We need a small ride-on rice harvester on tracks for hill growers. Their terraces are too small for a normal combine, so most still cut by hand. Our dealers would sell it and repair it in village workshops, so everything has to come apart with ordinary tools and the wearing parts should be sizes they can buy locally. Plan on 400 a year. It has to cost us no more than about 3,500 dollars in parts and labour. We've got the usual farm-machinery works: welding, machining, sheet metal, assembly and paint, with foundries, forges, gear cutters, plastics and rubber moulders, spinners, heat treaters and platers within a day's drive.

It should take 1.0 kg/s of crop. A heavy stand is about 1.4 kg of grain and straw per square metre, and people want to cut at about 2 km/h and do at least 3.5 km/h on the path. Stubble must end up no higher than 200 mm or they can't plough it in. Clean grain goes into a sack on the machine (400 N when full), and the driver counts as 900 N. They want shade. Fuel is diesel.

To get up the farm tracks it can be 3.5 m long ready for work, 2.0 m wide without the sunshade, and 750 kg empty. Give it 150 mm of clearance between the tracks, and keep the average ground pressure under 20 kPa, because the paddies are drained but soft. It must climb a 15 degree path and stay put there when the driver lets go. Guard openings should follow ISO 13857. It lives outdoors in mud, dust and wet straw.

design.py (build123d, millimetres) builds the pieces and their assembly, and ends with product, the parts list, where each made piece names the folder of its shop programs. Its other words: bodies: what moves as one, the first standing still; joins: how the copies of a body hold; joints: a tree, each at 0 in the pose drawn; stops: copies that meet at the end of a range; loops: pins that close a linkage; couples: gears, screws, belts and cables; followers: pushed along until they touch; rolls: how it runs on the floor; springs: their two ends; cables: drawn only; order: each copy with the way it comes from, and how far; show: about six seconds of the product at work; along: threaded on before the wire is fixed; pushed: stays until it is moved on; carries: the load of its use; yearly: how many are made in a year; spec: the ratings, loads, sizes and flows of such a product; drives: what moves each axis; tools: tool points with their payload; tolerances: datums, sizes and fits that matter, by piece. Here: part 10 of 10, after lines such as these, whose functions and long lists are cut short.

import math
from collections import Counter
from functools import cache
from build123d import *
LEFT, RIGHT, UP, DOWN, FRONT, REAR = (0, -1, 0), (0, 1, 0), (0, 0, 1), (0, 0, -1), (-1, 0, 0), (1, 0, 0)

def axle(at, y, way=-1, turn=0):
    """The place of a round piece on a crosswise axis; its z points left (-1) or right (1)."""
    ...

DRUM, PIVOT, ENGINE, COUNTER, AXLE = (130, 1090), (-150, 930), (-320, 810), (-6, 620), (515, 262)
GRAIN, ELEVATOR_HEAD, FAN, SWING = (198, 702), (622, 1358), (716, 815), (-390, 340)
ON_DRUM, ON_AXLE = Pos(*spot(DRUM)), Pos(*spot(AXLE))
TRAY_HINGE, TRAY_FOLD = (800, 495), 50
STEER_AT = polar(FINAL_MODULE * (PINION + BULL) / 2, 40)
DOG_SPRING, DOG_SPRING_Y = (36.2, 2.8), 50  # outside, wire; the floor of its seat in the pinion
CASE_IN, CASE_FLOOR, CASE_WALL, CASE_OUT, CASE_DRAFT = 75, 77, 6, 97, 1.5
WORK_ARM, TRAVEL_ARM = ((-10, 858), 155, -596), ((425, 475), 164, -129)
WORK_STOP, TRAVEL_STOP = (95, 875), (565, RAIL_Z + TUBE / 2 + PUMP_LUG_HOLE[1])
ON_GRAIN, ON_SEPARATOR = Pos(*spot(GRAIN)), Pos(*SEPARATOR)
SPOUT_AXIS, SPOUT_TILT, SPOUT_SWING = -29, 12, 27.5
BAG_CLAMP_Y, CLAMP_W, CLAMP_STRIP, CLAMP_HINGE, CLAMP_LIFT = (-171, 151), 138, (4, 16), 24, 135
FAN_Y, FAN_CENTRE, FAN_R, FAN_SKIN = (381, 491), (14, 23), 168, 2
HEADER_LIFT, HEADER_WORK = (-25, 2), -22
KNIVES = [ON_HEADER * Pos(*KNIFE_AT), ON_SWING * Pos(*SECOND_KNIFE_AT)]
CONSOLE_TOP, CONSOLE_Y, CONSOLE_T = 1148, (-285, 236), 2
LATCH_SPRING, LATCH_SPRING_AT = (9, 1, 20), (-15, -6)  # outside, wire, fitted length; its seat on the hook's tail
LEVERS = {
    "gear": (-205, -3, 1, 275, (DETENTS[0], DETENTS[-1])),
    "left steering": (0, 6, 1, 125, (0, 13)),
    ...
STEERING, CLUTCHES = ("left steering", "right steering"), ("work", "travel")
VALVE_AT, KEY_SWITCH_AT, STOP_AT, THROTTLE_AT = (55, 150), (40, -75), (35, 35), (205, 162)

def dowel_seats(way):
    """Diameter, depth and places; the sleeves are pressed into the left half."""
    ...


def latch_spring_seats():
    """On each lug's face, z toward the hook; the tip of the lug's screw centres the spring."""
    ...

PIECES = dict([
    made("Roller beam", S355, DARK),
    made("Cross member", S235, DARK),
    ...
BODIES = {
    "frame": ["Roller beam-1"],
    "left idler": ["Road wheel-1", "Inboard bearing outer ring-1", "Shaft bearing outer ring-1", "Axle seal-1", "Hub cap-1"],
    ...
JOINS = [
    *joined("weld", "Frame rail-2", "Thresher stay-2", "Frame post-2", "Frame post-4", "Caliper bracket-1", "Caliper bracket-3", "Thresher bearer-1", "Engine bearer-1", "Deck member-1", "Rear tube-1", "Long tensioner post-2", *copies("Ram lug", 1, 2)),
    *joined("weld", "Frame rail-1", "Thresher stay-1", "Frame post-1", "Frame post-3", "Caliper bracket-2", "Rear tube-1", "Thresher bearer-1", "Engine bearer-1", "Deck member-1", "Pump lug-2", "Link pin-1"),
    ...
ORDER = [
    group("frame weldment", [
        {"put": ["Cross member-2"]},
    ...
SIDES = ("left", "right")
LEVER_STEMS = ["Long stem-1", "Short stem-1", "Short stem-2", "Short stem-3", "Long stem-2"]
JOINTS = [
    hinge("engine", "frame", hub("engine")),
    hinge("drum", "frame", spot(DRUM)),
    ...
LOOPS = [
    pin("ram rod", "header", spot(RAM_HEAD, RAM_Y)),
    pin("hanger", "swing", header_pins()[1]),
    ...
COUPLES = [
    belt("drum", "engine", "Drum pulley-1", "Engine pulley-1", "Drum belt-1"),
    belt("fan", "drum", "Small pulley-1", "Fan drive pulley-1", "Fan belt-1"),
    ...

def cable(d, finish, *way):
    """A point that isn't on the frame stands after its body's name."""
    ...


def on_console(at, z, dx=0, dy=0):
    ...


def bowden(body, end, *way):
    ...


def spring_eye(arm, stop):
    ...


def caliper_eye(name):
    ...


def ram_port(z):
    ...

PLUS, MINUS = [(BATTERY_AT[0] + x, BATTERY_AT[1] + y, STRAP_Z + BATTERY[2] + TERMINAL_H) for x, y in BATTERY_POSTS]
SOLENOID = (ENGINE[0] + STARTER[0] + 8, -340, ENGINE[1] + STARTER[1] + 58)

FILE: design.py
# Electrics. One rail: 12 V from the 36 Ah battery, which the engine's 8 A generator charges through the starter's cable; the engine block is the return.
# Starter, 1.2 kW, 150 A peak: 25 mm2 from the battery's plus, switched by its own solenoid; 25 mm2 from minus to the block.
# Key switch: 2.5 mm2 from the 20 A fuse on the plus terminal; its start contact feeds the starter solenoid (10 A) by one core of the loom.
# Stop solenoid, 1 A, holds the fuel open: fed from the key switch through the stop button by the other core, so that either stops every drive.
# Oil: the pump feeds the hand valve, which works the ram by two hoses and returns to the tank; in the middle it lets the oil pass freely. Bowden cables work the clutches, the brakes and the throttle.
CABLES = [
    cable(10, "red rubber", PLUS, (-158, 243, 772), (-223, 240, 760), (-248, 235, 690), (-248, 222, 596), (-198, 165, 563), (-190, 20, 562), (-200, -170, 564), (-300, -215, 580), (-450, -215, 620), (-505, -212, 780), (-502, -212, 920), (-484, -285, 955), SOLENOID),
    cable(10, "black rubber", MINUS, (-160, 388, 775), (-228, 372, 762), (-258, 290, 700), (-264, 222, 600), (-212, 165, 563), (-204, 20, 562), (-208, -150, 566), (-184, -232, 615), (-186, -262, 668), (ENGINE[0] + 110, -262, 680)),
    cable(4, "red rubber", PLUS, (-80, 246, 765), (0, 250, 700), (130, 250, 600), (270, 235, 615), (300, 150, 690), (375, 20, 850), (432, -62, 1020), on_console(KEY_SWITCH_AT, -50, 0, 4)),
    cable(7, "black rubber", on_console(KEY_SWITCH_AT, -50, 4), (446, -55, 1060), (445, 10, 1060), on_console(STOP_AT, -50, 4)),
    cable(7, "black rubber", on_console(STOP_AT, -50, -4), (428, 20, 1020), (385, -80, 880), (310, -165, 690), (265, -225, 605), (130, -232, 580), (-10, -232, 572), (-170, -228, 575), (-300, -228, 592), (-445, -228, 635), (-494, -224, 780), (-522, -220, 900), (-502, -270, 945), (SOLENOID[0] - 10, SOLENOID[1], SOLENOID[2] - 6)),
    cable(5, "black rubber", on_console(THROTTLE_AT, -CONSOLE_T, 14), (624, 168, 1040), (612, 168, 930), (520, 90, 830), (400, -60, 730), (315, -150, 660), (255, -205, 590), (120, -212, 570), (-10, -212, 570), (-120, -225, 640), (-165, -265, 790), (-196, -280, 900)),
    bowden("work clutch", spring_eye(WORK_ARM, WORK_STOP), (555, 110, 900), (480, 30, 800), (390, -60, 690), (320, -140, 630), (280, -250, 590), (200, -420, 585), (125, -512, 610), (135, -532, 690), (178, -570, 790), (160, -606, 862)),
    bowden("travel clutch", spring_eye(TRAVEL_ARM, TRAVEL_STOP), (590, 170, 900), (560, 20, 790), (600, -130, 690), (645, -143, 580), (622, -143, 522)),
    bowden("slope brake", caliper_eye("slope"), (560, 178, 900), (490, 135, 770), (455, 112, 680), (475, 108, 638)),
    bowden("left brake", caliper_eye("left"), (490, -15, 900), (540, -90, 770), (620, -128, 600), (655, -125, 460), (625, -110, 388)),
    bowden("right brake", caliper_eye("right"), (468, 66, 900), (420, 60, 740), (385, 85, 560), (380, 105, 440), (412, 108, 382)),
    cable(13, "black rubber", (45, 90, COUNTER[1]), (95, 90, 608), (200, 90, 596), (290, 95, 640), (360, 120, 800), (435, 132, 980), on_console(VALVE_AT, -97, -14, -18)),
    cable(13, "black rubber", (45, 60, COUNTER[1]), (95, 60, 608), (200, 60, 596), (305, 70, 640), (385, 110, 800), (462, 132, 980), on_console(VALVE_AT, -97, 14, -18)),
    cable(13, "black rubber", ram_port(46), (-35, 178, 680), (40, 172, 665), (125, 168, 606), (215, 166, 596), (290, 166, 645), (360, 166, 800), (435, 168, 980), on_console(VALVE_AT, -97, -14, 18)),
    cable(13, "black rubber", ram_port(224), (-180, 182, 742), (-60, 188, 730), (45, 190, 680), (130, 190, 606), (220, 188, 592), (305, 186, 645), (385, 180, 800), (462, 170, 980), on_console(VALVE_AT, -97, 14, 18)),
]


def case_tolerances(way):
    """The dowel seats are bored to close places, so that any two halves go together."""
    d, depth, spots = dowel_seats(way)
    return {"general": "ISO 2768-mK", "features": [{"at": [*at, way * depth / 2], "d": d, "size": "H6", "position": 0.045} for at in spots]}


product = {
    "name": "Small tracked rice combine harvester",
    "yearly": 400,
    "pieces": PIECES,
    "bodies": BODIES,
    "joins": JOINS,
    "joints": JOINTS,
    "loops": LOOPS,
    "couples": COUPLES,
    "followers": [
        {"joint": "cluster", "between": ["Cluster gear-1", "Shift finger-1"], "pushed": True},
        {"joint": "detent", "between": ["Plunger ball-1", "Gear lever bracket-1"], "toward": -1},
        *[{"joint": f"{side} pinion", "between": [f"Dog pinion-{k}", f"Steering finger-{k}"], "toward": -1} for k, side in enumerate(SIDES, 1)],
    ],
    "stops": [
        *[{"joint": f"{name} lever", "at": end, "between": [stem, "Console top-1"]} for name, stem in zip(LEVERS, LEVER_STEMS) for end in LEVERS[name][4]],
        {"joint": "tray", "at": 0, "between": ["Tray cheek-1", "Rear tube-1"]},
        {"joint": "tray", "at": TRAY_FOLD, "between": ["Tray cheek-1", "Rear tube-1"]},
        *[{"joint": f"{side} bag clamp", "at": end, "between": [f"{piece}-{k}", "Bag frame-1"]} for k, side in enumerate(SIDES, 1) for end, piece in ((0, "Clamp jaw"), (CLAMP_LIFT, "Bag hook"))],
    ],
    "springs": [
        *[{"copy": f"Dog spring-{k}", "from": ["steering shaft", list((ON_AXLE * axle(STEER_AT, way * CASE_IN)).position)], "to": [f"{side} pinion", list((ON_AXLE * axle(STEER_AT, way * DOG_SPRING_Y)).position)]} for k, (side, way) in enumerate(zip(SIDES, (-1, 1)), 1)],
        *[{"copy": f"Latch spring-{k}", "from": ["frame", list(seat.position)], "to": [f"{name} latch", list((seat * Pos(0, 0, LATCH_SPRING[2])).position)]} for k, (name, seat) in enumerate(zip(CLUTCHES, latch_spring_seats()), 1)],
    ],
    "drives": [
        {"joint": "engine", "by": ["Engine block-1", "Engine shaft-1"], "rated": 26, "peak": 31, "speed": 21600},
        {"joint": "header", "by": ["Ram barrel-1", "Ram rod-1"], "rated": 3000, "peak": 3600, "speed": 15, "brake": True},  # no brake holds it, but the oil that the valve shuts in
    ],
    "tools": [{"on": "Main cutter bar-1", "at": list(KNIVES[0].position), "payload_kg": 15}],  # wet crop and mud in the header, an estimate
    "cables": CABLES,
    "rolls": {"along": list(FRONT), "wheels": [[f"{side} axle", f"Track sprocket-{k}"] for k, side in enumerate(SIDES, 1)], "driven_by": "left axle"},
    "carries": [{"on": ["Tray floor-1"], "newtons": 900}, {"on": ["Bag frame-1"], "newtons": 400}],  # the driver; a full bag
    "tolerances": {"Left gearbox case": case_tolerances(1), "Right gearbox case": case_tolerances(-1)},
    "order": ORDER,
    "show": [
        {"move": {"header": HEADER_WORK, "valve lever": 15}, "seconds": 1},
        {"move": {"header": HEADER_WORK, "valve lever": 0}, "seconds": 0.2},
        {"move": {"engine": 9000, "header": HEADER_WORK}, "seconds": 4, "steady": True},
        {"move": {"header": 0, "valve lever": -15, "diverter": 2 * SPOUT_TILT}, "seconds": 1},
    ],
    "spec": {
        "grams": 570000,
        "use": "vehicle, outdoor",
        "flows": [{"of": "air", "bar": 0.01, "in": list((ON_SEPARATOR * Pos(0, 0, SPOUT_AXIS - 60)).position), "out": [FAN[0] - 225, sum(FAN_Y) / 2, FAN[1] - 85], "bore": 25}],  # up through the falling grain, and out of the fan with the chaff
    },
}
